We supply drives from a catalogue to builders of heavy industrial robot arms.
We need a reducer for the base, shoulder or elbow joint, sold bare, without motor, brake or cables.

1. Reduce 153:1 on one axis, turning endlessly either way. Rated output is 3,136 N m at 15 r/min.
2. Take 7,840 N m at every start and stop.
3. Carry the arm with no other bearing in the joint: 7,056 N m of tilting moment and 19.6 kN of thrust.
4. Lost motion at the output is 1 arcmin at most.
5. Last 6,000 h at rated torque and speed.
6. Fit our customers' fixed frames: 284 mm H7 bores on both sides of the mounting flange, and sixteen M12 bolts on a 304 mm circle. Midway between bolts there is room for two 12 mm dowels and for M12 jacking screws.
7. Fit their arms, which centre on a 245 mm h7 rim. The bolts come in three groups, 120 degrees apart. Each group has eight M10, 9 degrees apart on a 225 mm circle, and two M16, 20 degrees apart on a 172 mm circle.
8. Fit a servo motor on the same axis: 35 mm shaft, 10 mm key, M8 thread in the shaft end.
9. Overall length is at most 160 mm, including whatever couples to the motor. Mass is at most 55 kg.
10. Work in any position in a dusty factory, filled with grease. The customer's two flanges close the ends; the running gap at the output and the joint in the frame's bore are ours to seal.
11. We expect to sell 3,000 a year. Factory cost should stay under 2,000 euros. Processes and suppliers are open.

The designer's answer:

**1. What the joint must survive**

At 15 r/min the motor turns at 153 × 15 = 2,295 r/min. Taking 75% efficiency, a start at 7,840 N m needs 7,840 / 153 / 0.75 = 68 N m at the input. One arcmin at a radius of 110 mm is only 0.03 mm, so lost motion governs the layout as much as strength does.

**2. Two stages, with the precise one last**

A planetary train loses here. Tooth play of 0.1 mm at 110 mm radius in its last stage is already 3.1 arcmin. A single cycloid stage of 153:1 needs 154 pins; on a 229 mm circle they would stand 4.7 mm apart, too close for stout pins.

I put a spur stage first and a cycloid stage last. A 15-tooth pinion drives three 57-tooth gears, each on a crankshaft. The cranks swing discs of 39 lobes inside 40 fixed pins, and the carrier follows: 1 + 40 × 57/15 = 153. Play in the spur stage reaches the output divided by 40.

**3. Two opposed discs on three cranks**

At 7,840 N m each of two discs carries 3,920 N m. The throw is 2.2 mm, so the pins push at a lever of 39 × 2.2 = 85.8 mm, which makes 46 kN sideways on each disc. Set opposite each other, the two pushes cancel, but for a couple of 46 kN × 20 mm = 0.9 kN m. A single disc would put 91 kN into the main bearings.

The worst eccentric carries 3,920 / (3 × 0.063) = 21 kN from torque and 46 / 3 = 15 kN of side push, 36 kN together. With the give of the disc I estimate 48 kN. Sixteen 9 mm rollers run straight on the 42 mm eccentric and in the disc's 60 mm bore, without rings, because rings would cost roller diameter. The set is rated 90 kN static and 75 kN dynamic. A larger bore would eat into the 6 mm web that separates it from the disc's centre hole.

**4. The bearings also hold the pins**

Two 200 × 250 × 24 angular contact bearings of 40 degrees stand on either side of the pins, back to back. Their load centres are 64 + 225 × tan 40° = 253 mm apart, so the tilting moment puts 28 kN on each. Face to face, the spread would be 125 mm and the load 56 kN.

The outer rings overlap the pin ends and shut them in with 0.2 mm of end play. The inner rings keep the discs in place. No separate retainers are needed.

**5. A carrier that passes through the discs**

The output carrier has three posts cast on, which pass through windows in the discs to a hold flange. Loose posts would need a second loaded joint. The closest gap between post and window, at full throw, is about 1.6 mm.

Half the torque crosses the joint at the hold flange: 3,920 / 0.0763 = 51 kN. Six M16 screws at 318 N m clamp with about 100 kN each, which holds 6 × 100 × 0.15 = 90 kN by friction. Full tilt can add 28 kN and the discs' couple 920 / 63 − 920 / 253 = 11 kN, and bearing preload takes away some clamp, so friction alone is not enough. Three 10 mm taper pins stand behind it.

**6. Keeping within 160 mm**

The spur gears sit in pockets in the carrier's output end. Outside it they would add about 20 mm, for 165 mm in all, and would stand where the arm bolts on. The input gear sits on the motor shaft, passes through the centre and needs no bearing here. Cables therefore run outside the joint.

**7. Where the arcminute goes**

- Spur teeth, thinned 0.05 mm on each wheel: 0.1 / 49.9 / 40 rad = 0.17 arcmin.
- Crank rollers, 0.003 mm of play: 0.003 / 63 rad = 0.16 arcmin.
- Lobes, 0.004 mm on each flank: 0.33 arcmin.

That is 0.66 arcmin of free play. Grinding the spur teeth could save 0.17 at most, so the cost aim decides: they are hobbed and run as hardened. The pin grooves are reamed to H7 within a 0.03 mm position zone. Each is then gauged and given its own grade of pin, from 9.976 to 10.012 mm in steps of 0.002.

**8. Materials**

The mass limit allows ductile iron for housing, carrier and hold flange. It casts to shape with the posts on, which costs less than steel forgings. At 7,840 N m a post bends at about 40 MPa across its screw holes. Discs, cranks and gears are case-hardening steel 16MnCr5, for hard surfaces over a tough core. Pins are 100Cr6.

**9. How the pieces are made**

- Housing: sand cast and milled. Pin grooves are bored and reamed as whole holes, then opened. Bearing seats are ground last, centred from the grooves.
- Carrier and hold flange: sand cast, turned and milled, then screwed together. Taper holes, cup seats and journals are finished in one holding, so they stay a matched pair.
- Discs: forged, milled, carburised. The flanks of the two in a unit are ground clamped together, so they share the load. One design serves both places: its lobes stand a quarter pitch off the bores, and turning it over moves them half a pitch.
- Cranks: forged, turned, hobbed, carburised and ground.
- Spur gears: forged blanks, broached and hobbed. Input gear: turned from bar and hobbed.
- Pins: cropped from wire, hardened, centreless ground.
- Washers and shims: blanked and ground. Preload spacer: turned from tube, hardened, ground.
- Bought: main and tapered bearings (class P5), roller sets, circlips, screws, taper pins, lip seal, O-ring. The roller sets and the 245 × 278 seal are special sizes.

**10. Order of assembly**

1. Press the upper main bearing and the lip seal into the housing.
2. Fit circlips, shims and tapered cups to the carrier. Press it through the seal into the bearing, then turn the posts up.
3. Lay in the first disc, the three cranks with their rollers and cones, then the second disc.
4. Slide in the graded pins, then press in the second main bearing.
5. Gauge the stand-offs and choose the spacer and shims. Fit the hold flange, run the screws down snug, drive the taper pins, then tighten.
6. Turn the output end up, hold the cranks at one angle by their index holes, and press on the gears between circlips.
7. Fit the O-ring and input gear, run in and measure.

For service the input gear comes out with the motor. The taper pins have M6 puller threads, so the pair can be opened.

**11. Check against the brief**

1. Ratio: met, 153. Rated torque: to be tested. Lobe contact is the doubt, at an estimated 1,800 MPa where carburised gear flanks are allowed about 1,500. Unless a closer sum of the pin loads brings it down, the discs must be wider.
2. Starts at 7,840 N m: to be tested. The pinion root sees about 210 MPa, 71 from 1,735 N / (14 × 1.75 mm²) times a form factor of about 3. The crank journal sees about 120 MPa, or 160 with the 48 kN above, before the notch of its 0.6 mm relief radius. Its fatigue must be worked out before release, and may call for a larger radius. Shear under the lobe surface is estimated at 0.3 × 1,800 × √2.5 = 850 MPa against 1,140.
3. Tilt and thrust: met. Even with 4 kN from the discs' couple and 25 of preload added outright, 28 + 20 + 4 + 25 = 77 kN on a main bearing rated 116. The hold-flange joint relies on its taper pins at the combined worst case. Even with no friction each carries (3,920 / 60.5 + 28 + 11) / 3 = 35 kN: 410 MPa in shear, where hardened 100Cr6 bears over 1,000, and about 180 on the iron, which yields at 320.
4. Lost motion: to be tested on every unit. With wind-up at 3% of rated torque I estimate 0.95 arcmin. A unit over 1 gets its pins stepped up a grade.
5. Life: missed for the whole unit. At an estimated 12.3 kN and 600 r/min, one roller set has an L10 of (75 / 12.3)^(10/3) million turns, about 11,500 h. Six sets together come to about 2,300 h. A tapered bearing is estimated at 6,200 h. For 6,000 h from all twelve together, each must reach 6,000 × 12^(8/9) = 55,000 h; that takes roller sets rated 1.6 times and tapered bearings 1.9 times as high, for which I find no room inside the main bearings. Release waits for the buyer's answer: may the 6,000 h be the L10 of each bearing by itself? The roller sets reach that; the tapered bearings pass by only 3% on an estimate, so their load and rating must still be checked, and the main bearings' life worked out. The model still has the present roller sets and tapered bearings, not the higher-rated ones that 6,000 h for the whole unit would take.
6. Frame: met, with 284 mm h7 pilots, sixteen M12 holes on 304 mm and, midway, two 12 mm dowel holes and four M12 jacking threads. Its bolts slip only at 16 × 53 kN × 0.15 × 0.152 m = 19 kN m.
7. Arm: met for the 245 mm h7 rim and the three bolt groups. The M10 bolts alone hold 24 × 37 kN × 0.15 × 0.1125 m = 15 kN m. Still open: the head of the motor's draw bolt stands 3.5 mm proud of the output face. We must ask the buyer whether the arms have a pocket for it; if not, it must be sunk into the pinion.
8. Motor: met, with a 35 mm H7 bore, 10 mm keyway and a through hole for the M8 draw bolt.
9. Length: met, 145 mm, or 148.5 over an 8 mm bolt head. Mass: met, the pieces add up to about 47 kg with the input gear.
10. Sealing: to be tested. The O-ring is squeezed (5.7 − 4.7) / 5.7 = 18%. The reducer ships dry; the grease, and a fill that serves every position, have yet to be set.
11. Cost: not costed. Iron castings, unground spur teeth, reamed grooves and one disc design serve it. Grinding the lobe flanks works against it. Quotes at 3,000 a year must settle it.

Two more weak spots remain. An emergency stop at twice the start torque would put about 96 kN on a roller set rated 90. If the buyer expects such stops, the braking torque must be limited. Tilting stiffness at the output face is estimated at 4,100 N m/arcmin and should be measured on the first units.

design.py (build123d, millimetres) builds the pieces and their assembly, and ends with product, the parts list, where each made piece names the folder of its shop programs. Its other words: bodies: what moves as one, the first standing still; joins: how the copies of a body hold; joints: a tree, each at 0 in the pose drawn; loops: pins that close a linkage; couples: gears, screws, belts and cables; order: each copy with the way it comes from, and how far; show: about six seconds of the product at work; stands: false if it is held, hung or bolted down; mounted: what a wall, door or bench holds; hosted: borne by the machine named in part_of; part_of: the larger machine; carries: the load of its use; yearly: how many are made in a year; spec: the ratings, loads, sizes and flows of such a product; tools: tool points with their payload; tolerances: datums, sizes and fits that matter, by piece.

FILE: design.py

from math import acos, cos, degrees, hypot, pi, radians, sin, tan

from build123d import *


# Heights count from the outer face of the hold flange; the output end is up.
LENGTH = 125
EDGE, FINE_EDGE = 0.5, 0.3
LEAD_IN = 1

# Ratings
RATED_TORQUE, START_TORQUE, TILT_MOMENT = 3136, 7840, 7056  # N m
THRUST = 19600  # N
ARM = 500

# First stage
CRANKS = 3
MODULE = 1.75
PRESSURE_ANGLE = 20
GEAR_TEETH = 57
PINION_TEETH = 15
SHIFT = 0.3  # plus on the pinion, minus on the spur gears
BACKLASH = 0.05
CRANK_R = MODULE * (GEAR_TEETH + PINION_TEETH) / 2

# Second stage
PINS = 40
LOBES = PINS - 1
PIN_CIRCLE_D = 229
PIN_D = 10
PIN_FIT = 0.006  # the middle grade: pins are sorted in steps of 0.002, from 9.976 to 10.012, to set the play of the mesh
GROOVE_ZONE = 0.03  # position of each groove, from the bearing seat: it bounds the lost motion
PIN_END_PLAY = 0.2
THROW = 2.2
# The flanks are ground after hardening, the two discs of a unit together, located by their bores.
# Free play at the output, in arcmin: lobes 0.33, crank rollers 0.16, spur teeth 0.17, splines none; 1 is allowed.
LOBE_RELIEF = 0.006  # off the radius of the generating circle: 0.004 at the flank
FLANK_START = 0.07  # of a pitch from the middle of a valley
TIP_RELIEF, TIP_START = 0.06, 0.3  # eases the tips clear of the pins, from that share of a pitch on
VALLEY_RELIEF = 0.5  # the valleys clear the pins and the wheel, and stay unground
RING_Z0, RING_Z1 = 32, 72
RING_MID = (RING_Z0 + RING_Z1) / 2
PIN_L = RING_Z1 - RING_Z0 - PIN_END_PLAY
RATIO = 1 + PINS * GEAR_TEETH / PINION_TEETH

# Main bearings, angular contact 200 x 250 x 24
MAIN_BORE, MAIN_OD, MAIN_W = 200, 250, 24
BALL_D, BALLS = 16, 38
BALL_R = (MAIN_BORE + MAIN_OD) / 4
CAGE_T, CAGE_Z0, CAGE_Z1 = 3, 2, 17
RACE_GAP = 0.02  # drawn at the balls and tapered rollers, which in use are preloaded
MAIN_PRESS = 0.02  # a light fit, which the carrier screws draw home
MAIN_SEAT_LIMITS, MAIN_JOURNAL_LIMITS = (-0.037, -0.008), (0.004, 0.024)  # ISO 286, M6 and k5
BEARING_CLASS = "P5"  # ISO 492, main and tapered bearings: their run-out shifts the discs in the pin ring
MAIN_SEAT_D, MAIN_JOURNAL_D = MAIN_OD - MAIN_PRESS, MAIN_BORE + MAIN_PRESS
SHOULDER_D, RING_GAP = 220, 1.5  # the carrier bears on the inner ring, and clears the outer one
MAIN_Z0, MAIN_Z1 = RING_Z0 - MAIN_W, RING_Z1 + MAIN_W
SPACER_T = 2  # ground to the gauged stand-off of the fitted bearings, plus the preload
SPACER_BORE = MAIN_BORE + 1  # clears the corner that the grinding wheel leaves

# Lip seal 245 x 278, a size that is made for this reducer
SEAL_OD = 278
SEAL_PRESS = 0.5  # its rubber skin stands over size, as ISO 6194 has it
SEAL_Z, SEAL_W = 99, 16
LIP_Z, LIP_GRIP = 6, 0.2
BORE_RAMP, BORE_RAMP_ANGLE = 1.5, 20  # leads the skin into the housing, ISO 6194
LAND_RAMP, LAND_RAMP_ANGLE = 6, 30  # on the carrier's inner edge: opens the lips from their air side
SEAL_CHANNEL_D, SEAL_CHANNEL_W, SEAL_CHANNEL_DEPTH = 260, 4, 0.6
SEAL_PAD_L, SEAL_PAD_ANGLES = 17, (0, 30)  # raised pads in that channel, a pair in each quarter

# Pin housing
FLANGE_D, FLANGE_Z0, FLANGE_Z1 = 325, 20, 45
FLANGE_T = FLANGE_Z1 - FLANGE_Z0
PILOT_D = 284  # h7, on both sides of the flange
PILOT_Z1 = 65
BARREL_D = 283.5
HOUSING_Z0 = 7
HOUSING_Z1 = 117
BOLT_CIRCLE_D, BOLTS, BOLT_HOLE_D = 304, 16, 13.5  # ISO 273 clearance for M12
JACK_THREAD, JACK_ANGLES = 12, (78.75, 168.75, 258.75, 348.75)
SPARE_ANGLES = (56.25, 236.25)
HOST_PIN_D, HOST_PIN_ANGLES = 12, (123.75, 303.75)
ORING_CORD = 5.7  # JIS B 2401 G270
ORING_GROOVE_D, ORING_GROOVE_Z, ORING_GROOVE_W = 274.6, 10, 7.5
ORING_BORE = 274

# Output carrier
OUTPUT_D = 245  # h7: the driven member centres on this rim, and has a pocket for the head of the draw bolt
RECESS_D, RECESS_DEPTH = 130, 5  # the cranks end 1 above its floor, so a spigot may enter by 3 at most
POCKET_D, WELL_D = 108, 118
POCKET_Z = 101
CENTRE_HOLE_D = 52
LANDS = (60, 180, 300)
RIM_THREAD, RIM_CIRCLE_D, RIM_HOLES, RIM_STEP = 10, 225, 8, 9
RIM_DEPTH = 20
DRIVE_THREAD, DRIVE_CIRCLE_D, DRIVE_SPREAD = 16, 172, 10
DRIVE_DEPTH = 34
DOWEL_R = 96
OUTPUT_DOWELS = ((14, 300, LEAD_IN), (6.5, 60, FINE_EDGE))  # diameter, angle, chamfer
OUTPUT_DOWEL_DEPTH = 16
PLATE_GAP = 3  # between each carrier half and the pin ring
PLATE_Z, POST_Z = RING_Z1 + PLATE_GAP, RING_Z0 - PLATE_GAP
POST = (45, 89, 13.5, 35, 9)  # inner and outer radius, half widths there, corner radius
POST_DRAFT, POST_FILLET = 1.5, 3  # left as cast

# Hold flange and its fastening
HOLD_D = 214
HOLD_SHOULDER_Z = MAIN_Z0 - SPACER_T
SCREW_D, SCREW_L, SCREW_HEAD_D = 16, 40, 24  # ISO 4762, class 12.9, tightened to 318 N m with thread locker
SCREW_X, SCREW_Y = 75, 14
SCREW_HOLE_D, SCREW_SINK_D, SCREW_SINK = 17.5, 26, 17
SCREW_DEPTH = 38
# Carrier and hold flange are a matched pair: screwed together, they get their pin holes, cup seats and journals in one holding.
LOCATOR_D, LOCATOR_L, LOCATOR_TAPER = 10, 40, 1 / 50  # ISO 8736 taper pin, by its small end
LOCATOR_R, LOCATOR_DEPTH = 60.5, 24  # 1.5 d from the inner edge of the post, and clear of the counterbores
LOCATOR_Z = POST_Z - LOCATOR_L / 2  # its large end, when the taper has stopped it
LOCATOR_PRESS = 0.02  # driven 1 past hand-tight, whatever its size: the thinnest pin of h10 goes 2.9 deeper, and the hole has 4 to spare
PULLER_THREAD, PULLER_DEPTH = 6, 10  # draws the pin when the pair is opened

# Cycloid discs
DISC_PLAY = 0.1
DISC_T = (RING_Z1 - RING_Z0) / 2 - 2 * DISC_PLAY
DISC_HOLE_D = 54
FIXTURE_HOLE_D, FIXTURE_R, FIXTURE_SPREAD = 6.6, 96, 20  # hold the disc while bores and lobes are cut
WINDOW = (40, 94, 16.5, 43, 13)  # as POST; the rim that it leaves bridges the load of the pins
LOBE_PHASE = 90 / LOBES  # a quarter of a lobe: turned over, the same disc runs half a lobe on

# Crankshafts and their bearings
TAPER_BORE, ECCENTRIC_D = 30, 42
JOURNAL_D = TAPER_BORE + 0.02  # n5 in the cones
ROLLER_D, ROLLER_L, ROLLERS = 9, 18, 16  # caged sets that are made for this reducer: 75 kN dynamic, 90 static
ECCENTRIC_PLAY = 0.003  # across the bore, set by the grade of the rollers
CRANK_ZONE = 0.012  # position of cup seats, eccentrics and disc bores: it makes the three cranks share the torque
RELIEF_D, RELIEF_W = 29, 1.2  # run-outs for the grinding wheel, at the journals
WAIST_D, WAIST_W = 34, 2  # and between the eccentrics
DISC_BORE_D = ECCENTRIC_D + 2 * ROLLER_D
WASHER_OD, WASHER_BORE, WASHER_T = 55, 30.5, 1.5  # keeps the roller cage on, and passes through a disc's bore
TAPER_OD, TAPER_W, CUP_W = 58, 20, 15.5
CUP_SEAT_D, CUP_SEAT_LIMITS = TAPER_OD - 0.02, (-0.033, -0.014)  # ISO 286, N6
TAPER_ROLLERS, TAPER_APEX, CUP_ANGLE, CONE_ANGLE = 18, 111, 14, 10.5
BIG_RIB_D, BIG_RIB_Z, SMALL_RIB_D, SMALL_RIB_Z = 44, 3.5, 37, 18  # the cone's two ribs
SHIM_OD, SHIM_BORE, SHIM_T = 57.8, 49, 1  # the middle grade, chosen by gauge to give the preload
SHIM_RANGE = 0.2  # either way, in steps of 0.01
BORE_CLIP_T, BORE_GROOVE_D, BORE_GROOVE_W = 2, 61, 2.15  # DIN 472, 58
CONE_OFF = RING_Z1 - RING_MID + WASHER_T  # this and the next two from the middle of the pin ring
SHIM_OFF = CONE_OFF + TAPER_W
BORE_CLIP_OFF = SHIM_OFF + SHIM_T
CRANK_Z0 = RING_MID - SHIM_OFF

# Crank ends and spur gears
CRANK_Z1 = 121
SPLINE_TEETH, SPLINE_MODULE, SPLINE_ANGLE, SPLINE_D = 22, 1.25, 20, 29.8  # JIS D 2001 spline, 30 x 22 x 1.25
SPLINE_SHIFT = 0.8
SPLINE_BORE, SPLINE_PRESS = 27.5, 0.02  # on the teeth: gears and cranks are gauged after hardening and paired to this fit
NECK_D, NECK_Z0, NECK_Z1, NECK_FILLET = 26, 92, 102, 1  # run-out for the hob
CENTRE_D = 6.5
GEAR_Z, GEAR_W = 106, 14  # the back face and its circlip
GEAR_RECESS_D, GEAR_RECESS, GEAR_RECESS_FILLET = 44.5, 3, 0.8
WEB_D0, WEB_D1, WEB_DEPTH = 59, 84, 0.6
WEB_HOLES, WEB_HOLE_D, WEB_CIRCLE_D = 4, 6.5, 70
WEB_SINK_D = 8.5  # on the two in line with the first tooth
CLIP_T, CLIP_GROOVE_D, CLIP_GROOVE_W = 1.5, 28.6, 1.6  # DIN 471, 30
CLIP_Z = (GEAR_Z - CLIP_T, GEAR_Z + GEAR_W - GEAR_RECESS)
CLIP_GROOVE_Z = (GEAR_Z - CLIP_GROOVE_W, CLIP_Z[1])
GEAR_TIMING = -2 * 360 / SPLINE_TEETH  # the gear's first tooth stands two splines behind the throw
# A reamed index hole in the crank's short end and one in the gear's back clock every cut, and point the same way when the gear is on.
INDEX_D, INDEX_DEPTH, CRANK_INDEX_R, GEAR_INDEX_R = 4, 5, 9, 26  # H7

# Input gear, which the servo motor carries
INPUT_Z0, INPUT_Z1 = -20, 120.5
INPUT_D = 48
INPUT_CONE_Z0, INPUT_CONE_Z1, INPUT_NECK_D = 72, 85, 22.5
PINION_Z = 99
MOTOR_SHAFT_D, MOTOR_BORE_L = 35, 52  # H7, for a 35 mm motor shaft
KEY_W, KEY_R = 10, 20.8  # DIN 6885 keyway, 10 x 8
KEY_RELIEF_D, KEY_RELIEF_W = 43, 6
DRAW_SINK_D, DRAW_SINK_L, DRAW_HOLE_D = 18, 84, 9  # for an M8 draw bolt, whose head bears on the pinion's end

HOUSING_TURN, CARRIER_TURN = -0.1, -15
CRANK_TURN = (PINS * HOUSING_TURN - LOBES * (CARRIER_TURN + LOBE_PHASE)) % 360
GEAR_TURN = CRANK_TURN + GEAR_TIMING
INPUT_TURN = CARRIER_TURN - (180 - GEAR_TEETH * (CARRIER_TURN + 180 - GEAR_TURN)) / PINION_TEETH
LIFT = -INPUT_Z0

UP = (Align.CENTER, Align.CENTER, Align.MIN)


def polar(r, angle):
    return r * cos(radians(angle)), r * sin(radians(angle))


def turned(x, y, angle):
    c, s = polar(1, angle)
    return x * c - y * s, x * s + y * c


CRANK_AT = [polar(CRANK_R, k * 360 / CRANKS) for k in range(CRANKS)]
RIM_AT = [polar(RIM_CIRCLE_D / 2, land + (k - (RIM_HOLES - 1) / 2) * RIM_STEP) for land in LANDS for k in range(RIM_HOLES)]
DRIVE_AT = [polar(DRIVE_CIRCLE_D / 2, land + side * DRIVE_SPREAD) for land in LANDS for side in (-1, 1)]
SCREW_AT = [turned(SCREW_X, side * SCREW_Y, land) for land in LANDS for side in (-1, 1)]
LOCATOR_AT = [polar(LOCATOR_R, land) for land in LANDS]
PIN_AT = [polar(PIN_CIRCLE_D / 2, k * 360 / PINS) for k in range(PINS)]
BOLT_AT = [polar(BOLT_CIRCLE_D / 2, a) for a in sorted([*(k * 360 / BOLTS for k in range(BOLTS)), *SPARE_ANGLES])]
JACK_AT = [polar(BOLT_CIRCLE_D / 2, a) for a in JACK_ANGLES]
HOST_PIN_AT = [polar(BOLT_CIRCLE_D / 2, a) for a in HOST_PIN_ANGLES]
FIXTURE_AT = [polar(FIXTURE_R, k * 360 / CRANKS + side * FIXTURE_SPREAD) for k in range(CRANKS) for side in (-1, 1)]
CRANK_INDEX_AT, GEAR_INDEX_AT = [polar(CRANK_INDEX_R, GEAR_TIMING)], [(GEAR_INDEX_R, 0)]
WEB_AT = [polar(WEB_CIRCLE_D / 2, k * 360 / WEB_HOLES) for k in range(WEB_HOLES)]


def from_above(places, z):
    return [Plane((x, y, z)) for x, y in places]


def from_below(places, z):
    return [Plane((x, y, z), z_dir=(0, 0, -1)) for x, y in places]


def section(corners):
    """Half the section of a round piece, from corners (diameter, height) or (diameter, height, chamfer)."""
    points = []
    for before, (d, z, *cut), after in zip(corners[-1:] + corners, corners, corners[1:] + corners[:1]):
        here = Vector(d / 2, z)
        points += [here + (Vector(p[0] / 2, p[1]) - here).normalized() * cut[0] for p in (before, after)] if cut else [here]
    with BuildSketch(Plane.XZ) as half:
        with BuildLine():
            Polyline(*points, close=True)
        make_face()
    return half.sketch


def ramp(length, angle):
    """What a lead-in of that length and angle changes a diameter by."""
    return 2 * length * tan(radians(angle))


def locator_hole_d(z):
    return LOCATOR_D - LOCATOR_PRESS + (LOCATOR_Z + LOCATOR_L - z) * LOCATOR_TAPER


def tip_d(teeth, shift):
    return MODULE * (teeth + 2 + 2 * shift)


def half_tooth(module, teeth, angle, shift, thinner, r):
    """Half the angle that an involute tooth spans at radius r."""
    base = module * teeth / 2 * cos(radians(angle))
    at_r = acos(min(base / r, 1))
    thickness = module * (pi / 2 + 2 * shift * tan(radians(angle))) - thinner
    return degrees(thickness / (module * teeth) + tan(radians(angle)) - radians(angle) - tan(at_r) + at_r)


def toothed(module, teeth, angle, shift, thinner, tip, root=None):
    """The outline of a wheel with involute teeth, the first on +X."""
    root = root or module * (teeth - 2.5 + 2 * shift)
    foot = max(root - 0.1, module * teeth * cos(radians(angle))) / 2
    radii = [foot + (tip / 2 - foot) * (k / 5) ** 1.5 for k in range(6)]
    left = [polar(r, half_tooth(module, teeth, angle, shift, thinner, r)) for r in radii]
    right = [(x, -y) for x, y in left]
    with BuildSketch(mode=Mode.PRIVATE) as tooth:
        with BuildLine():
            Spline(*left)
            ThreePointArc(left[-1], (tip / 2, 0), right[-1])
            Spline(*right)
            Polyline(right[0], *[(x * 0.9, y * 0.9) for x, y in (right[0], left[0])], left[0])
        make_face()
    with BuildSketch(mode=Mode.PRIVATE) as wheel:
        Circle(root / 2)
        with PolarLocations(0, teeth):
            add(tooth.sketch)
    return wheel.sketch


def lobe_point(t, stock=0.0):
    """A point of the cycloid, t lobes on from the first valley, or one that lies stock outside it."""
    r, a = PIN_CIRCLE_D / 2 - LOBE_RELIEF, 2 * pi * t / LOBES
    x, y = r * cos(a) - THROW * cos(PINS * a), r * sin(a) - THROW * sin(PINS * a)
    nx, ny = r * cos(a) - THROW * PINS * cos(PINS * a), r * sin(a) - THROW * PINS * sin(PINS * a)
    eased = TIP_RELIEF * sin(pi / 2 * max(abs(t - round(t)) - TIP_START, 0) / (0.5 - TIP_START)) ** 2
    inward = (PIN_D / 2 - PIN_FIT + eased - stock) / hypot(nx, ny)  # a pin under load lies against the wall of its groove
    return turned(x - inward * nx, y - inward * ny, LOBE_PHASE)


def sector(inner, outer, narrow, wide, corner):
    """The section of a carrier post, or of its window in a disc, on +X."""
    with BuildSketch(mode=Mode.PRIVATE) as outline:
        Polygon((inner, -narrow), (outer, -wide), (outer + 1, 0), (outer, wide), (inner, narrow), align=None)
        Circle(outer, mode=Mode.INTERSECT)
        fillet([v for v in outline.vertices() if abs(v.Y) > 1], corner)
    return outline.sketch


def make_pin_housing():
    with BuildPart() as housing:
        revolve(section([
            (MAIN_SEAT_D, HOUSING_Z0, LEAD_IN), (PILOT_D, HOUSING_Z0, LEAD_IN),
            (PILOT_D, ORING_GROOVE_Z), (ORING_GROOVE_D, ORING_GROOVE_Z),
            (ORING_GROOVE_D, ORING_GROOVE_Z + ORING_GROOVE_W), (PILOT_D, ORING_GROOVE_Z + ORING_GROOVE_W),
            (PILOT_D, FLANGE_Z0), (FLANGE_D, FLANGE_Z0, EDGE), (FLANGE_D, FLANGE_Z1, EDGE), (PILOT_D, FLANGE_Z1),
            (PILOT_D, PILOT_Z1), (BARREL_D, PILOT_Z1), (BARREL_D, HOUSING_Z1, FINE_EDGE),
            (SEAL_OD + ramp(BORE_RAMP, BORE_RAMP_ANGLE), HOUSING_Z1), (SEAL_OD, HOUSING_Z1 - BORE_RAMP), (SEAL_OD, SEAL_Z), (MAIN_SEAT_D, SEAL_Z, LEAD_IN),
            (MAIN_SEAT_D, RING_Z1), (PIN_CIRCLE_D, RING_Z1), (PIN_CIRCLE_D, RING_Z0), (MAIN_SEAT_D, RING_Z0),
        ]), Axis.Z)
        with Locations(*from_below(PIN_AT, RING_Z0)):
            CounterSinkHole(PIN_D / 2, PIN_D / 2 + FINE_EDGE, RING_Z1 - RING_Z0, 90)
        with Locations(*from_above(BOLT_AT, FLANGE_Z1)):
            CounterSinkHole(BOLT_HOLE_D / 2, BOLT_HOLE_D / 2 + EDGE, FLANGE_T, 90)
        with Locations(*from_above(JACK_AT, FLANGE_Z1)):
            Hole(JACK_THREAD / 2, FLANGE_T)
        with Locations(*from_below(HOST_PIN_AT, FLANGE_Z0)):
            CounterSinkHole(HOST_PIN_D / 2, HOST_PIN_D / 2 + EDGE, FLANGE_T, 90)
    return housing.part


def crank_bores(bottom, top):
    """Three seats for the tapered cups, each with its circlip groove and a lead-in at both ends."""
    side = 1 if bottom > RING_MID else -1
    groove = RING_MID + side * (BORE_CLIP_OFF + BORE_CLIP_T)
    low, high = sorted((groove, groove - side * BORE_GROOVE_W))
    with BuildPart(mode=Mode.PRIVATE) as bore:
        revolve(section([
            (0, bottom), (CUP_SEAT_D + 2 * EDGE, bottom), (CUP_SEAT_D, bottom + EDGE),
            (CUP_SEAT_D, low), (BORE_GROOVE_D, low), (BORE_GROOVE_D, high), (CUP_SEAT_D, high),
            (CUP_SEAT_D, top - EDGE), (CUP_SEAT_D + 2 * EDGE, top), (0, top),
        ]), Axis.Z)
    return [Pos(x, y) * bore.part for x, y in CRANK_AT]


def locator_holes(mouth, end):
    """One half's share of the three taper holes."""
    with BuildPart(mode=Mode.PRIVATE) as hole:
        revolve(section([
            (0, mouth), (locator_hole_d(mouth) + 2 * EDGE, mouth), (locator_hole_d(mouth + EDGE), mouth + EDGE), (locator_hole_d(end), end), (0, end),
        ]), Axis.Z)
    return [Pos(x, y) * hole.part for x, y in LOCATOR_AT]


def with_posts(plate):
    """The carrier's plate with the three posts that reach through the discs."""
    with BuildPart(mode=Mode.PRIVATE) as body:
        add(plate)
        for land in LANDS:
            extrude(Pos(Z=POST_Z) * Rot(Z=land) * sector(*POST), PLATE_Z - POST_Z, taper=-POST_DRAFT)
        underside = body.faces().filter_by(Plane.XY).filter_by_position(Axis.Z, PLATE_Z - 0.1, PLATE_Z + 0.1).sort_by(SortBy.AREA)[-1]
        fillet([e for root in underside.inner_wires() if len(root.edges()) > 1 for e in root.edges()], POST_FILLET)
    return body.part


def make_output_carrier():
    land_z = MAIN_Z1 + RING_GAP
    with BuildPart() as carrier:
        plate = revolve(section([
            (CENTRE_HOLE_D, PLATE_Z), (MAIN_JOURNAL_D, PLATE_Z, LEAD_IN), (MAIN_JOURNAL_D, MAIN_Z1),
            (SHOULDER_D, MAIN_Z1), (SHOULDER_D, land_z),
            (OUTPUT_D - ramp(LAND_RAMP, LAND_RAMP_ANGLE), land_z), (OUTPUT_D, land_z + LAND_RAMP), (OUTPUT_D, LENGTH, EDGE),
            (RECESS_D, LENGTH, EDGE), (RECESS_D, LENGTH - RECESS_DEPTH), (WELL_D, LENGTH - RECESS_DEPTH),
            (WELL_D, POCKET_Z), (CENTRE_HOLE_D, POCKET_Z),
        ]), Axis.Z)
        add(with_posts(plate), mode=Mode.REPLACE)
        with Locations(*from_above(CRANK_AT, POCKET_Z)):
            Cylinder(POCKET_D / 2, LENGTH - POCKET_Z, align=UP, mode=Mode.SUBTRACT)
        add(crank_bores(PLATE_Z, POCKET_Z), mode=Mode.SUBTRACT)
        for d, depth, places in ((RIM_THREAD, RIM_DEPTH, RIM_AT), (DRIVE_THREAD, DRIVE_DEPTH, DRIVE_AT)):
            with Locations(*from_above(places, LENGTH)):
                Hole(d / 2, depth)
        for d, angle, edge in OUTPUT_DOWELS:
            with Locations((*polar(DOWEL_R, angle), LENGTH)):
                CounterSinkHole(d / 2, d / 2 + edge, OUTPUT_DOWEL_DEPTH, 90)
        with Locations(*from_below(SCREW_AT, POST_Z)):
            Hole(SCREW_D / 2, SCREW_DEPTH)
        add(locator_holes(POST_Z, POST_Z + LOCATOR_DEPTH), mode=Mode.SUBTRACT)
    return carrier.part


def make_hold_flange():
    with BuildPart() as flange:
        revolve(section([
            (CENTRE_HOLE_D, 0, EDGE), (HOLD_D, 0, LEAD_IN), (HOLD_D, HOLD_SHOULDER_Z), (MAIN_JOURNAL_D, HOLD_SHOULDER_Z),
            (MAIN_JOURNAL_D, POST_Z, LEAD_IN), (CENTRE_HOLE_D, POST_Z),
        ]), Axis.Z)
        add(crank_bores(0, POST_Z), mode=Mode.SUBTRACT)
        with Locations(*from_below(SCREW_AT, 0)):
            CounterBoreHole(SCREW_HOLE_D / 2, SCREW_SINK_D / 2, SCREW_SINK, POST_Z)
        add(locator_holes(0, POST_Z), mode=Mode.SUBTRACT)
    return flange.part


def make_cycloid_disc():
    shares = [u - 0.5 * sin(2 * pi * u) / (2 * pi) for u in (k / 24 for k in range(25))]  # closer together toward the valleys
    steps = [FLANK_START + (1 - 2 * FLANK_START) * share for share in shares]
    with BuildPart() as disc:
        with BuildSketch():
            with BuildLine():
                for lobe in range(LOBES):
                    ThreePointArc(lobe_point(lobe - FLANK_START), lobe_point(lobe, -VALLEY_RELIEF), lobe_point(lobe + FLANK_START))
                    Spline(*[lobe_point(lobe + t) for t in steps])
            make_face()
            Circle(DISC_HOLE_D / 2, mode=Mode.SUBTRACT)
            with Locations(*CRANK_AT):
                Circle(DISC_BORE_D / 2, mode=Mode.SUBTRACT)
            with Locations(*FIXTURE_AT):
                Circle(FIXTURE_HOLE_D / 2, mode=Mode.SUBTRACT)
            add([Rot(Z=land) * sector(*WINDOW) for land in LANDS], mode=Mode.SUBTRACT)
        extrude(amount=DISC_T / 2, both=True)
        chamfer([e for face in disc.faces().filter_by(Plane.XY) for e in face.outer_wire().edges()], FINE_EDGE)
        mouths = [Vector(x, y, side * DISC_T / 2) for x, y in CRANK_AT for side in (-1, 1)]
        chamfer([e for e in disc.edges().filter_by(GeomType.CIRCLE) if any((e.arc_center - m).length < 0.01 for m in mouths)], EDGE)
    return disc.part


def make_crankshaft():
    with BuildPart() as crank:
        revolve(section([
            (0, CRANK_Z0), (JOURNAL_D, CRANK_Z0, LEAD_IN), (JOURNAL_D, NECK_Z0, EDGE), (NECK_D, NECK_Z0), (NECK_D, NECK_Z1), (SPLINE_D, NECK_Z1),
            *[p for z in CLIP_GROOVE_Z for p in ((SPLINE_D, z), (CLIP_GROOVE_D, z), (CLIP_GROOVE_D, z + CLIP_GROOVE_W), (SPLINE_D, z + CLIP_GROOVE_W))],
            (SPLINE_D, CRANK_Z1, EDGE), (0, CRANK_Z1),
        ]), Axis.Z)
        fillet(crank.edges().filter_by(GeomType.CIRCLE).sort_by(SortBy.RADIUS)[:2], NECK_FILLET)
        with BuildSketch(Plane.XY.offset(CRANK_Z1)):
            Circle(JOURNAL_D)
            add(toothed(SPLINE_MODULE, SPLINE_TEETH, SPLINE_ANGLE, SPLINE_SHIFT, 0, SPLINE_D + 0.2), mode=Mode.SUBTRACT)
        extrude(amount=NECK_Z1 - NECK_FILLET - CRANK_Z1, mode=Mode.SUBTRACT)
        for x, outer in ((-THROW, RING_Z0), (THROW, RING_Z1)):
            revolve(Pos(X=x) * section([(0, RING_MID), (ECCENTRIC_D, RING_MID), (ECCENTRIC_D, outer, EDGE), (0, outer)]), Axis((x, 0, 0), (0, 0, 1)))
        with BuildSketch(Plane.XZ):
            for d, z, width in ((RELIEF_D, RING_Z0 - RELIEF_W / 2, RELIEF_W), (WAIST_D, RING_MID, WAIST_W), (RELIEF_D, RING_Z1 + RELIEF_W / 2, RELIEF_W)):
                with Locations((d / 2 + ECCENTRIC_D / 2, z)):
                    SlotOverall(ECCENTRIC_D, width)
        revolve(axis=Axis.Z, mode=Mode.SUBTRACT)
        with Locations(Plane.XY.offset(CRANK_Z1), Plane((0, 0, CRANK_Z0), z_dir=(0, 0, -1))):
            Cone(0, CENTRE_D / 2, CENTRE_D / 2 / tan(radians(30)), align=(Align.CENTER, Align.CENTER, Align.MAX), mode=Mode.SUBTRACT)
        with Locations(*from_below(CRANK_INDEX_AT, CRANK_Z0)):
            CounterSinkHole(INDEX_D / 2, INDEX_D / 2 + FINE_EDGE, INDEX_DEPTH, 90)
    return crank.part


def spline_hole():
    return toothed(SPLINE_MODULE, SPLINE_TEETH, SPLINE_ANGLE, SPLINE_SHIFT, SPLINE_PRESS, SPLINE_D + 0.4, SPLINE_BORE)


def make_spur_gear():
    tip = tip_d(GEAR_TEETH, -SHIFT)
    with BuildPart() as gear:
        extrude(toothed(MODULE, GEAR_TEETH, PRESSURE_ANGLE, -SHIFT, BACKLASH, tip), GEAR_W, dir=(0, 0, 1))
        with Locations((0, 0, GEAR_W)):
            Hole(GEAR_RECESS_D / 2, GEAR_RECESS)
        fillet(gear.edges(Select.LAST).filter_by(GeomType.CIRCLE).sort_by(Axis.Z)[0], GEAR_RECESS_FILLET)
        with BuildSketch(Plane.XY.offset(GEAR_W)):
            Circle(WEB_D1 / 2)
            Circle(WEB_D0 / 2, mode=Mode.SUBTRACT)
        extrude(amount=-WEB_DEPTH, mode=Mode.SUBTRACT)
        with Locations(*from_above(WEB_AT, GEAR_W - WEB_DEPTH)):
            Hole(WEB_HOLE_D / 2, GEAR_W)
        with Locations(*from_above(WEB_AT[::2], GEAR_W - WEB_DEPTH)):
            CounterSinkHole(WEB_HOLE_D / 2, WEB_SINK_D / 2, GEAR_W, 90)
        with Locations(*from_below(GEAR_INDEX_AT, 0)):
            CounterSinkHole(INDEX_D / 2, INDEX_D / 2 + FINE_EDGE, INDEX_DEPTH, 90)
        extrude(spline_hole(), GEAR_W, dir=(0, 0, 1), mode=Mode.SUBTRACT)
        Cone(SPLINE_BORE / 2 + LEAD_IN, SPLINE_BORE / 2 - LEAD_IN, 2 * LEAD_IN, align=UP, mode=Mode.SUBTRACT)
    return gear.part


def make_input_gear():
    tip, floor = tip_d(PINION_TEETH, SHIFT), INPUT_Z0 + MOTOR_BORE_L
    with BuildPart() as shaft:
        revolve(section([
            (MOTOR_SHAFT_D, INPUT_Z0, EDGE), (INPUT_D, INPUT_Z0, LEAD_IN),
            (INPUT_D, INPUT_CONE_Z0), (INPUT_NECK_D, INPUT_CONE_Z1), (INPUT_NECK_D, PINION_Z), (tip, PINION_Z), (tip, INPUT_Z1, LEAD_IN),
            (DRAW_HOLE_D, INPUT_Z1), (DRAW_HOLE_D, INPUT_Z0 + DRAW_SINK_L), (DRAW_SINK_D, INPUT_Z0 + DRAW_SINK_L), (DRAW_SINK_D, floor),
            (KEY_RELIEF_D, floor), (KEY_RELIEF_D, floor - KEY_RELIEF_W), (MOTOR_SHAFT_D, floor - KEY_RELIEF_W),
        ]), Axis.Z)
        with BuildSketch(Plane.XY.offset(PINION_Z)):
            Circle(tip)
            add(toothed(MODULE, PINION_TEETH, PRESSURE_ANGLE, SHIFT, BACKLASH, tip + 0.2), mode=Mode.SUBTRACT)
        extrude(amount=INPUT_Z1 - PINION_Z, mode=Mode.SUBTRACT)
        with Locations((0, 0, INPUT_Z0)):
            Box(KEY_R, KEY_W, MOTOR_BORE_L - KEY_RELIEF_W, align=(Align.MIN, Align.CENTER, Align.MIN), mode=Mode.SUBTRACT)
    return shaft.part


def make_ring_pin():
    with BuildPart() as pin:
        Cylinder((PIN_D - PIN_FIT) / 2, PIN_L, align=UP)
        chamfer(pin.edges().filter_by(GeomType.CIRCLE), EDGE)
    return pin.part


def flat_ring(outer, bore, thickness):
    with BuildPart() as ring:
        with BuildSketch():
            Circle(outer / 2)
            Circle(bore / 2, mode=Mode.SUBTRACT)
        extrude(amount=thickness)
    return ring.part


def make_crank_washer():
    return flat_ring(WASHER_OD, WASHER_BORE, WASHER_T)


def make_cup_shim():
    return flat_ring(SHIM_OD, SHIM_BORE, SHIM_T)


def make_preload_spacer():
    return flat_ring(HOLD_D, SPACER_BORE, SPACER_T)


# Bought parts. Each bearing stands on the face that looks toward the pin ring.
def main_ring(seat_d, front_d, back_d):
    with BuildPart() as ring:
        revolve(section([(seat_d, 0, LEAD_IN), (front_d, 0), (front_d, MAIN_W / 2), (back_d, MAIN_W / 2), (back_d, MAIN_W), (seat_d, MAIN_W, LEAD_IN)]), Axis.Z)
        with Locations((0, 0, MAIN_W / 2)):
            Torus(BALL_R, BALL_D / 2 + RACE_GAP, mode=Mode.SUBTRACT)
    return ring.part


def make_main_outer_ring():
    return main_ring(MAIN_OD, 2 * BALL_R + 5, 2 * BALL_R + BALL_D - 0.6)


def make_main_inner_ring():
    return main_ring(MAIN_BORE, 2 * BALL_R - BALL_D + 0.6, 2 * BALL_R - 5)


def make_main_ball_cage():
    with BuildPart() as cage:
        with BuildSketch(Plane.XY.offset(CAGE_Z0)):
            Circle(BALL_R + CAGE_T / 2)
            Circle(BALL_R - CAGE_T / 2, mode=Mode.SUBTRACT)
        extrude(amount=CAGE_Z1 - CAGE_Z0)
        with Locations((0, 0, MAIN_W / 2)), PolarLocations(BALL_R, BALLS, 180 / BALLS):
            Sphere(BALL_D / 2, rotation=(0, 90, 0))
    return cage.part


def taper_d(z, angle):
    return 2 * (TAPER_APEX - z) * tan(radians(angle))


def make_taper_cup():
    front = TAPER_W - CUP_W
    with BuildPart() as cup:
        revolve(section([
            (taper_d(front, CUP_ANGLE) + 2 * RACE_GAP, front), (TAPER_OD, front, EDGE), (TAPER_OD, TAPER_W, EDGE), (taper_d(TAPER_W, CUP_ANGLE) + 2 * RACE_GAP, TAPER_W),
        ]), Axis.Z)
    return cup.part


def make_taper_cone():
    lean, half = (CUP_ANGLE + CONE_ANGLE) / 2, (CUP_ANGLE - CONE_ANGLE) / 2
    near, far = TAPER_APEX - 15, TAPER_APEX - 2.5
    with BuildPart() as cone:
        revolve(section([
            (TAPER_BORE, 0, EDGE), (BIG_RIB_D, 0), (BIG_RIB_D, BIG_RIB_Z),
            *[(taper_d(z, CONE_ANGLE) + 0.6, z) for z in (BIG_RIB_Z, SMALL_RIB_Z)],
            (SMALL_RIB_D, SMALL_RIB_Z), (SMALL_RIB_D, TAPER_W), (TAPER_BORE, TAPER_W, EDGE),
        ]), Axis.Z)
        revolve(section([(taper_d(z, lean) + grow, z) for z, grow in ((4, 1), (4, 3), (19, 3), (19, 1))]), Axis.Z)
        foot = Pos(far * sin(radians(lean)), 0, TAPER_APEX - far * cos(radians(lean))) * Rot(Y=-lean)
        with PolarLocations(0, TAPER_ROLLERS, 180 / TAPER_ROLLERS), Locations(foot):
            Cone(far * tan(radians(half)), near * tan(radians(half)), far - near, align=UP)
    return cone.part


def make_roller_set():
    pitch_d = ECCENTRIC_D + ROLLER_D
    with BuildPart() as rollers:
        with BuildSketch():
            Circle((pitch_d + CAGE_T) / 2)
            Circle((pitch_d - CAGE_T) / 2, mode=Mode.SUBTRACT)
        extrude(amount=DISC_T / 2, both=True)
        with PolarLocations(pitch_d / 2, ROLLERS, 180 / ROLLERS):
            Cylinder((ROLLER_D - ECCENTRIC_PLAY / 2) / 2, ROLLER_L)
    return rollers.part


def make_shaft_circlip():
    r, back, lug, eye, gap = CLIP_GROOVE_D / 2, 3.5, 5, 2, 3
    eyes = [(-r - lug / 2 + 0.6, side * (gap + lug) / 2) for side in (-1, 1)]
    with BuildPart() as clip:
        with BuildSketch():
            with Locations((back / 4, 0)):
                Circle(r + back * 3 / 4)
            with Locations(*eyes):
                RectangleRounded(lug + 1, lug + 1, 2)
                Circle(eye / 2, mode=Mode.SUBTRACT)
            Circle(r, mode=Mode.SUBTRACT)
            Rectangle(2 * r, gap, align=(Align.MAX, Align.CENTER), mode=Mode.SUBTRACT)
        extrude(amount=CLIP_T)
    return clip.part


def make_bore_circlip():
    r, back, lug, eye, gap = BORE_GROOVE_D / 2, 5.2, 6.9, 2.5, 14
    eyes = [polar(r - lug / 2 - 1, 180 + side * 21) for side in (-1, 1)]
    with BuildPart() as clip:
        with BuildSketch():
            Circle(r)
            with Locations((-back / 4, 0)):
                Circle(r - back * 3 / 4, mode=Mode.SUBTRACT)
            with Locations(*eyes):
                Circle(lug / 2)
                Circle(eye / 2, mode=Mode.SUBTRACT)
            Rectangle(2 * r, gap, align=(Align.MAX, Align.CENTER), mode=Mode.SUBTRACT)
        extrude(amount=BORE_CLIP_T)
    return clip.part


def make_lip_seal():
    d, w, floor = OUTPUT_D, SEAL_W, SEAL_W - SEAL_CHANNEL_DEPTH
    outer, inner = SEAL_CHANNEL_D + SEAL_CHANNEL_W, SEAL_CHANNEL_D - SEAL_CHANNEL_W
    with BuildPart() as seal:
        revolve(section([
            (SEAL_OD + SEAL_PRESS, 0, LEAD_IN), (SEAL_OD + SEAL_PRESS, w, EDGE), (outer + 1, w), (outer, floor), (inner, floor), (inner - 1, w), (d + 7, w), (d + 4, w - 1.5),
            (d, w - 1), (d, w - 1.8), (d + 4, w - 4), (d - 2 * LIP_GRIP, LIP_Z), (d + 3, LIP_Z - 2), (d + 8, LIP_Z - 2), (d + 8, LIP_Z + 1.5), (d + 9, w - 3),
            (SEAL_OD - 5, w - 3), (SEAL_OD - 5, 0),
        ]), Axis.Z)
        with Locations((0, 0, LIP_Z)):
            Torus(d / 2 + 4.2, 1.3)
        with BuildSketch(Plane.XY.offset(floor)):
            for angle in SEAL_PAD_ANGLES:
                with PolarLocations(SEAL_CHANNEL_D / 2, 4, angle):
                    Rectangle(SEAL_CHANNEL_W - 1, SEAL_PAD_L)
        extrude(amount=SEAL_CHANNEL_DEPTH)
    return seal.part


def make_o_ring():
    with BuildPart() as ring:
        Torus((ORING_BORE + ORING_CORD) / 2, ORING_CORD / 2)
    return ring.part


def make_carrier_screw():
    with BuildPart() as screw:
        revolve(section([(0, -SCREW_L), (SCREW_D, -SCREW_L, 0.6), (SCREW_D, 0), (SCREW_HEAD_D, 0), (SCREW_HEAD_D, SCREW_D, 1.5), (0, SCREW_D)]), Axis.Z)
        with BuildSketch(Plane.XY.offset(SCREW_D)):
            RegularPolygon(7, 6, major_radius=False)
        extrude(amount=-8.8, mode=Mode.SUBTRACT)
    return screw.part


def make_locating_pin():
    with BuildPart() as pin:
        Cone((LOCATOR_D + LOCATOR_L * LOCATOR_TAPER) / 2, LOCATOR_D / 2, LOCATOR_L, align=UP)
        chamfer(pin.edges().filter_by(GeomType.CIRCLE), LOCATOR_D / 10)
        Cylinder(PULLER_THREAD / 2, PULLER_DEPTH, align=UP, mode=Mode.SUBTRACT)
    return pin.part


OVER = Rot(X=180)
ON_HOUSING = Pos(Z=LIFT) * Rot(Z=HOUSING_TURN)
ON_CARRIER = Pos(Z=LIFT) * Rot(Z=CARRIER_TURN)
CRANK_XY = [turned(x, y, CARRIER_TURN) for x, y in CRANK_AT]
ON_CRANKS = [Pos(x, y, LIFT) * Rot(Z=CRANK_TURN) for x, y in CRANK_XY]
ON_GEARS = [place * Rot(Z=GEAR_TIMING) for place in ON_CRANKS]
DISC_Z = (RING_MID + (RING_Z1 - RING_MID) / 2, RING_MID - (RING_Z1 - RING_MID) / 2)
DISC_XY = (polar(THROW, CRANK_TURN), polar(-THROW, CRANK_TURN))


def both_ends(places, off):
    """Each place above the pin ring, then each turned over below it."""
    return [place * Pos(Z=RING_MID) * side * Pos(Z=off) for side in (Rot(), OVER) for place in places]

if __name__ == "__main__":
    ring_pin, disc, crankshaft, spur_gear = make_ring_pin(), make_cycloid_disc(), make_crankshaft(), make_spur_gear()
    outer_ring, inner_ring, ball_cage = make_main_outer_ring(), make_main_inner_ring(), make_main_ball_cage()
    cup, cone, roller_set, washer, shim = make_taper_cup(), make_taper_cone(), make_roller_set(), make_crank_washer(), make_cup_shim()
    shaft_circlip, bore_circlip, screw, locating_pin = make_shaft_circlip(), make_bore_circlip(), make_carrier_screw(), make_locating_pin()
    assembly = Compound(children=[
        ON_HOUSING * make_pin_housing(),  # Pin housing-1
        *[ON_HOUSING * Pos(x, y, RING_Z0 + PIN_END_PLAY / 2) * ring_pin for x, y in PIN_AT],  # Ring pin
        ON_HOUSING * Pos(Z=SEAL_Z) * make_lip_seal(),  # Lip seal-1
        ON_HOUSING * Pos(Z=ORING_GROOVE_Z + ORING_GROOVE_W / 2) * make_o_ring(),  # Pilot O-ring-1
        *[place * outer_ring for place in both_ends([ON_HOUSING], RING_Z1 - RING_MID)],  # Main bearing outer ring
        *[place * ball_cage for place in both_ends([ON_CARRIER], RING_Z1 - RING_MID)],  # Main bearing balls
        *[place * inner_ring for place in both_ends([ON_CARRIER], RING_Z1 - RING_MID)],  # Main bearing inner ring
        ON_CARRIER * make_output_carrier(),  # Output carrier-1
        ON_CARRIER * make_hold_flange(),  # Hold flange-1
        ON_CARRIER * Pos(Z=HOLD_SHOULDER_Z) * make_preload_spacer(),  # Preload spacer-1
        *[ON_CARRIER * Pos(x, y, SCREW_SINK) * OVER * screw for x, y in SCREW_AT],  # Carrier screw
        *[ON_CARRIER * Pos(x, y, LOCATOR_Z) * locating_pin for x, y in LOCATOR_AT],  # Locating pin
        *[place * cup for place in both_ends(ON_CRANKS, CONE_OFF)],  # Taper bearing cup
        *[place * shim for place in both_ends(ON_CRANKS, SHIM_OFF)],  # Cup shim
        *[place * bore_circlip for place in both_ends(ON_CRANKS, BORE_CLIP_OFF)],  # Bore circlip
        *[place * crankshaft for place in ON_CRANKS],  # Crankshaft
        *[place * cone for place in both_ends(ON_CRANKS, CONE_OFF)],  # Taper bearing cone
        *[place * washer for place in both_ends(ON_CRANKS, RING_Z1 - RING_MID)],  # Crank washer
        *[place * Pos(x, 0, z) * roller_set for x, z in zip((THROW, -THROW), DISC_Z) for place in ON_CRANKS],  # Roller set
        *[place * Pos(Z=GEAR_Z) * spur_gear for place in ON_GEARS],  # Spur gear
        *[place * Pos(Z=z) * shaft_circlip for z in CLIP_Z for place in ON_GEARS],  # Gear circlip
        Pos(*DISC_XY[0], DISC_Z[0]) * ON_CARRIER * disc,  # Cycloid disc-1
        Pos(*DISC_XY[1], DISC_Z[1]) * ON_CARRIER * OVER * disc,  # Cycloid disc-2
        Pos(Z=LIFT) * Rot(Z=INPUT_TURN) * make_input_gear(),  # Input gear-1
    ])


def copies(name, count, first=1):
    return [f"{name}-{n}" for n in range(first, first + count)]


def pair(name, n):
    """The upper and the lower copy at crank n."""
    return [f"{name}-{n}", f"{name}-{n + CRANKS}"]


def main_bearing(n):
    return [f"Main bearing {part}-{n}" for part in ("outer ring", "balls", "inner ring")]


def put(names, way, travel):
    return {"put": names, "from": [0, 0, way], "travel": travel}


def crank_group(n):
    """A crank with its roller sets, which the washers and the pressed cones make captive."""
    steps = [put([copy], way, 70) for name in ("Roller set", "Crank washer", "Taper bearing cone") for copy, way in zip(pair(name, n), (1, -1))]
    return {"group": f"crank {n}", "steps": [{"put": [f"Crankshaft-{n}"]}, *steps]}


def on_eccentric(crank, disc):
    return [CRANK_XY[crank - 1][0] + DISC_XY[disc - 1][0], CRANK_XY[crank - 1][1] + DISC_XY[disc - 1][1], LIFT + DISC_Z[disc - 1]]


def located(places, z, d, size, zone):
    """The tolerances of equal round features: the band of their size and the zone of their position."""
    return [{"at": [x, y, z], "d": d, "size": size, "position": zone} for x, y in places]


def band(drawn, nominal, limits):
    """The limits of a standard fit on its nominal size, counted from the size as drawn."""
    return [round(nominal + limit - drawn, 3) for limit in limits]


Z = [0, 0, 1]
EACH = range(1, CRANKS + 1)
IRON = "ductile iron"  # QT500-7
CASE_STEEL = "case-hardening steel 16MnCr5"
MAIN_BEARING = {"bought": f"angular contact ball bearing 200 x 250 x 24, 40 deg, class {BEARING_CLASS}", "material": "bearing steel 100Cr6", "finish": "steel"}
TAPER_BEARING = {"bought": f"tapered roller bearing 30 x 58 x 20, class {BEARING_CLASS}", "material": "bearing steel 100Cr6", "finish": "steel"}
CIRCLIP = {"material": "spring steel", "finish": "blackened steel", "flexible": True}
CUP_SEAT_BAND = band(CUP_SEAT_D, TAPER_OD, CUP_SEAT_LIMITS)
MAIN_AT = [[0, 0, MAIN_Z1 - MAIN_W / 2], [0, 0, MAIN_Z0 + MAIN_W / 2]]
MAIN_SEATS = [{"at": at, "d": MAIN_SEAT_D, "size": band(MAIN_SEAT_D, MAIN_OD, MAIN_SEAT_LIMITS)} for at in MAIN_AT]
MAIN_JOURNALS = [{"at": at, "d": MAIN_JOURNAL_D, "size": band(MAIN_JOURNAL_D, MAIN_BORE, MAIN_JOURNAL_LIMITS)} for at in MAIN_AT]

product = {
    "name": "RV cycloidal joint reducer",
    "yearly": 3000,
    "part_of": "industrial robot joint with its servo motor",
    "stands": False,
    "mounted": ["Pin housing-1"],
    "pieces": {
        "Pin housing": {"folder": "pin_housing", "material": IRON, "finish": "steel"},
        "Output carrier": {"folder": "output_carrier", "material": IRON, "finish": "steel"},
        "Hold flange": {"folder": "hold_flange", "material": IRON, "finish": "steel"},
        "Cycloid disc": {"folder": "cycloid_disc", "material": CASE_STEEL, "finish": "steel"},
        "Crankshaft": {"folder": "crankshaft", "material": CASE_STEEL, "finish": "steel"},
        "Spur gear": {"folder": "spur_gear", "material": CASE_STEEL, "finish": "steel"},
        "Input gear": {"folder": "input_gear", "material": CASE_STEEL, "finish": "blackened steel"},
        "Ring pin": {"folder": "ring_pin", "material": "bearing steel 100Cr6", "finish": "steel"},
        "Crank washer": {"folder": "crank_washer", "material": CASE_STEEL, "finish": "steel"},
        "Cup shim": {"folder": "cup_shim", "material": "spring steel", "finish": "steel"},
        "Preload spacer": {"folder": "preload_spacer", "material": "steel C45", "finish": "steel"},
        "Main bearing outer ring": MAIN_BEARING,
        "Main bearing balls": {**MAIN_BEARING, "grams": 655},  # in a polyamide cage
        "Main bearing inner ring": MAIN_BEARING,
        "Taper bearing cup": TAPER_BEARING,
        "Taper bearing cone": TAPER_BEARING,
        "Roller set": {"bought": f"roller and cage assembly, roller bearing K {ECCENTRIC_D} x {DISC_BORE_D} x 20", "material": "bearing steel 100Cr6", "finish": "steel"},
        "Gear circlip": {"bought": "circlip DIN 471 30 x 1.5", **CIRCLIP},
        "Bore circlip": {"bought": "circlip DIN 472 58 x 2", **CIRCLIP},
        "Carrier screw": {"bought": f"ISO4762 M{SCREW_D}x{SCREW_L}", "finish": "blackened steel"},
        "Locating pin": {"bought": f"hardened taper pin with puller thread ISO 8736 {LOCATOR_D} x {LOCATOR_L}", "material": "bearing steel 100Cr6", "finish": "steel"},
        "Lip seal": {"bought": "radial shaft seal TC 245 x 278 x 16 NBR", "material": "rubber NBR", "finish": "black rubber", "grams": 300},
        "Pilot O-ring": {"bought": f"ORING {ORING_BORE}x{ORING_CORD}", "material": "rubber NBR", "finish": "black rubber"},
    },
    "bodies": {
        "housing": ["Pin housing-1"],
        "carrier": ["Output carrier-1", "Hold flange-1", "Preload spacer-1", *copies("Main bearing inner ring", 2), *copies("Main bearing balls", 2),
                    *copies("Carrier screw", 6), *copies("Locating pin", 3), *copies("Taper bearing cup", 6), *copies("Cup shim", 6), *copies("Bore circlip", 6)],
        **{f"crank {n}": [f"Crankshaft-{n}", f"Spur gear-{n}", *pair("Gear circlip", n), *pair("Taper bearing cone", n), *pair("Crank washer", n), *pair("Roller set", n)] for n in EACH},
        "disc 1": ["Cycloid disc-1"],
        "disc 2": ["Cycloid disc-2"],
        "input gear": ["Input gear-1"],
    },
    "joins": [
        ["Lip seal-1", "Pin housing-1", "press"],
        ["Pilot O-ring-1", "Pin housing-1", "snap"],  # stretched over the pilot into its groove
        *[[ring, "Pin housing-1", "press"] for ring in copies("Main bearing outer ring", 2)],
        ["Main bearing inner ring-1", "Output carrier-1", "press"],
        ["Main bearing inner ring-2", "Hold flange-1", "press"],
        *[[pin, half, "press"] for pin in copies("Locating pin", 3) for half in ("Output carrier-1", "Hold flange-1")],
        *[[cup, half, "press"] for n in EACH for cup, half in zip(pair("Taper bearing cup", n), ("Output carrier-1", "Hold flange-1"))],
        *[[cone, f"Crankshaft-{n}", "press"] for n in EACH for cone in pair("Taper bearing cone", n)],
        *[[f"Spur gear-{n}", f"Crankshaft-{n}", "press"] for n in EACH],
    ],
    "joints": [
        {"name": "input", "type": "hinge", "on": "housing", "moves": "input gear", "at": [0, 0, LIFT], "axis": Z, "hosted": True},
        {"name": "output", "type": "hinge", "on": "housing", "moves": "carrier", "at": [0, 0, LIFT + RING_MID], "axis": Z},
        *[{"name": f"crank {n}", "type": "hinge", "on": "carrier", "moves": f"crank {n}", "at": [*CRANK_XY[n - 1], LIFT + RING_MID], "axis": Z} for n in EACH],
        *[{"name": f"disc {k}", "type": "hinge", "on": "crank 1", "moves": f"disc {k}", "at": on_eccentric(1, k), "axis": Z} for k in (1, 2)],
    ],
    "loops": [{"between": [f"disc {k}", f"crank {n}"], "at": on_eccentric(n, k), "axis": Z} for k in (1, 2) for n in (2, 3)],
    "couples": [
        *[{"follows": f"crank {n}", "drive": "input", "ratio": -PINS / RATIO, "between": [f"Spur gear-{n}", "Input gear-1"]} for n in EACH],
        {"follows": "output", "drive": "crank 1", "ratio": -1 / PINS, "between": ["Cycloid disc-1", "Ring pin-11"]},  # both discs bear on all 40 pins in turn
    ],
    # Motor, brake, encoder and their cables belong to the robot: the reducer has no drives and no electrics.
    # It ships dry; the robot's two flanges close the grease space and cover the gears.
    "order": [
        {"put": ["Pin housing-1"]},
        put(main_bearing(1), 1, 50),
        put(["Lip seal-1"], 1, 30),
        {"group": "carrier", "steps": [
            {"put": ["Output carrier-1"]},
            put(copies("Bore circlip", 3), 1, 35),
            put(copies("Cup shim", 3), -1, 70),  # chosen to set the eccentrics level with the discs
            put(copies("Taper bearing cup", 3), -1, 70),  # pressed home on shim and circlip
        ]},
        put(["@carrier"], 1, 100),  # the inner ring is backed up through the pin ring; from here on the posts point up
        put(["Cycloid disc-1"], -1, 75),  # lies on the inner ring
        *[step for n in EACH for step in (crank_group(n), put([f"@crank {n}"], -1, 120))],  # each stands in its cup and the disc, clocked by its index hole
        put(["Cycloid disc-2"], -1, 55),
        put(copies("Ring pin", PINS), -1, 75),  # one at a time, each of its groove's grade; the whole set is stepped up until the mesh just drags
        put(main_bearing(2), -1, 35),
        # Now the inner ring, and a master cup on each cone, are gauged under load from the ends of the posts: that gives spacer and shims.
        {"group": "hold flange", "steps": [
            {"put": ["Hold flange-1"]},
            put(copies("Bore circlip", 3, 4), -1, 15),
            put(copies("Cup shim", 3, 4), 1, 30),
            put(copies("Taper bearing cup", 3, 4), 1, 30),  # pressed home on shim and circlip
            put(["Preload spacer-1"], 1, 30),
        ]},
        put(["@hold flange"], -1, 35),
        put(copies("Carrier screw", 6), -1, 60),  # run down snug: they draw the flange onto the posts, which preloads all the bearings
        put(copies("Locating pin", 3), -1, 55),  # driven with the output face on the anvil, so no bearing takes the force; then the screws get their torque
        # Output end up again, on a nest that backs up the cranks and holds all three at one angle by their index holes.
        put(copies("Gear circlip", 3), 1, 25),
        put(copies("Spur gear", 3), 1, 25),  # each from a pin in its own index hole, pressed down to the circlip
        put(copies("Gear circlip", 3, 4), 1, 10),
        put(["Pilot O-ring-1"], -1, 20),
        put(["Input gear-1"], -1, 125),
    ],
    "tolerances": {
        "Output carrier": {"features": [MAIN_JOURNALS[0], *located(CRANK_AT, RING_MID + SHIM_OFF - CUP_W / 2, CUP_SEAT_D, CUP_SEAT_BAND, CRANK_ZONE)]},
        "Hold flange": {"features": [MAIN_JOURNALS[1], *located(CRANK_AT, RING_MID - SHIM_OFF + CUP_W / 2, CUP_SEAT_D, CUP_SEAT_BAND, CRANK_ZONE)]},
        "Cycloid disc": {"features": located(CRANK_AT, 0, DISC_BORE_D, "H6", CRANK_ZONE)},
        "Crankshaft": {"features": [f for x, z in zip((THROW, -THROW), DISC_Z) for f in located([(x, 0)], z, ECCENTRIC_D, "h5", CRANK_ZONE)]},
        "Pin housing": {"features": [*MAIN_SEATS, *[{"at": [*polar((PIN_CIRCLE_D + PIN_D) / 2, k * 360 / PINS), RING_MID], "size": "H7", "position": GROOVE_ZONE} for k in range(PINS)]]},
        "together": [["Output carrier", "Hold flange"]],  # each taper hole is finished through both halves in one pass
    },
    "tools": [{"on": "Output carrier-1", "at": [0, 0, LIFT + LENGTH], "payload_kg": round(THRUST / 9.8)}],
    "show": [{"move": {"input": 9 * RATIO}, "seconds": 2.5, "steady": True}, {"move": {"input": 180 * RATIO}, "seconds": 4, "steady": True}],
    "carries": [{"on": ["Output carrier-1"], "newtons": THRUST}],
    "spec": {
        "grams": 44300,
        "size": [FLANGE_D, FLANGE_D, LIFT + LENGTH],
        "mates": [["Pin housing-1", f"PCD {BOLT_CIRCLE_D}"], ["Output carrier-1", f"PCD {RIM_CIRCLE_D}"], ["Output carrier-1", f"PCD {DRIVE_CIRCLE_D}"]],
        "loads": [*[{"joint": "output", "newton_metres": torque} for torque in (RATED_TORQUE, START_TORQUE)],
                  {"on": "Output carrier-1", "newtons": TILT_MOMENT / ARM * 1000, "way": [1, 0, 0], "at": [0, 0, LIFT + RING_MID + ARM]}],
    },
}
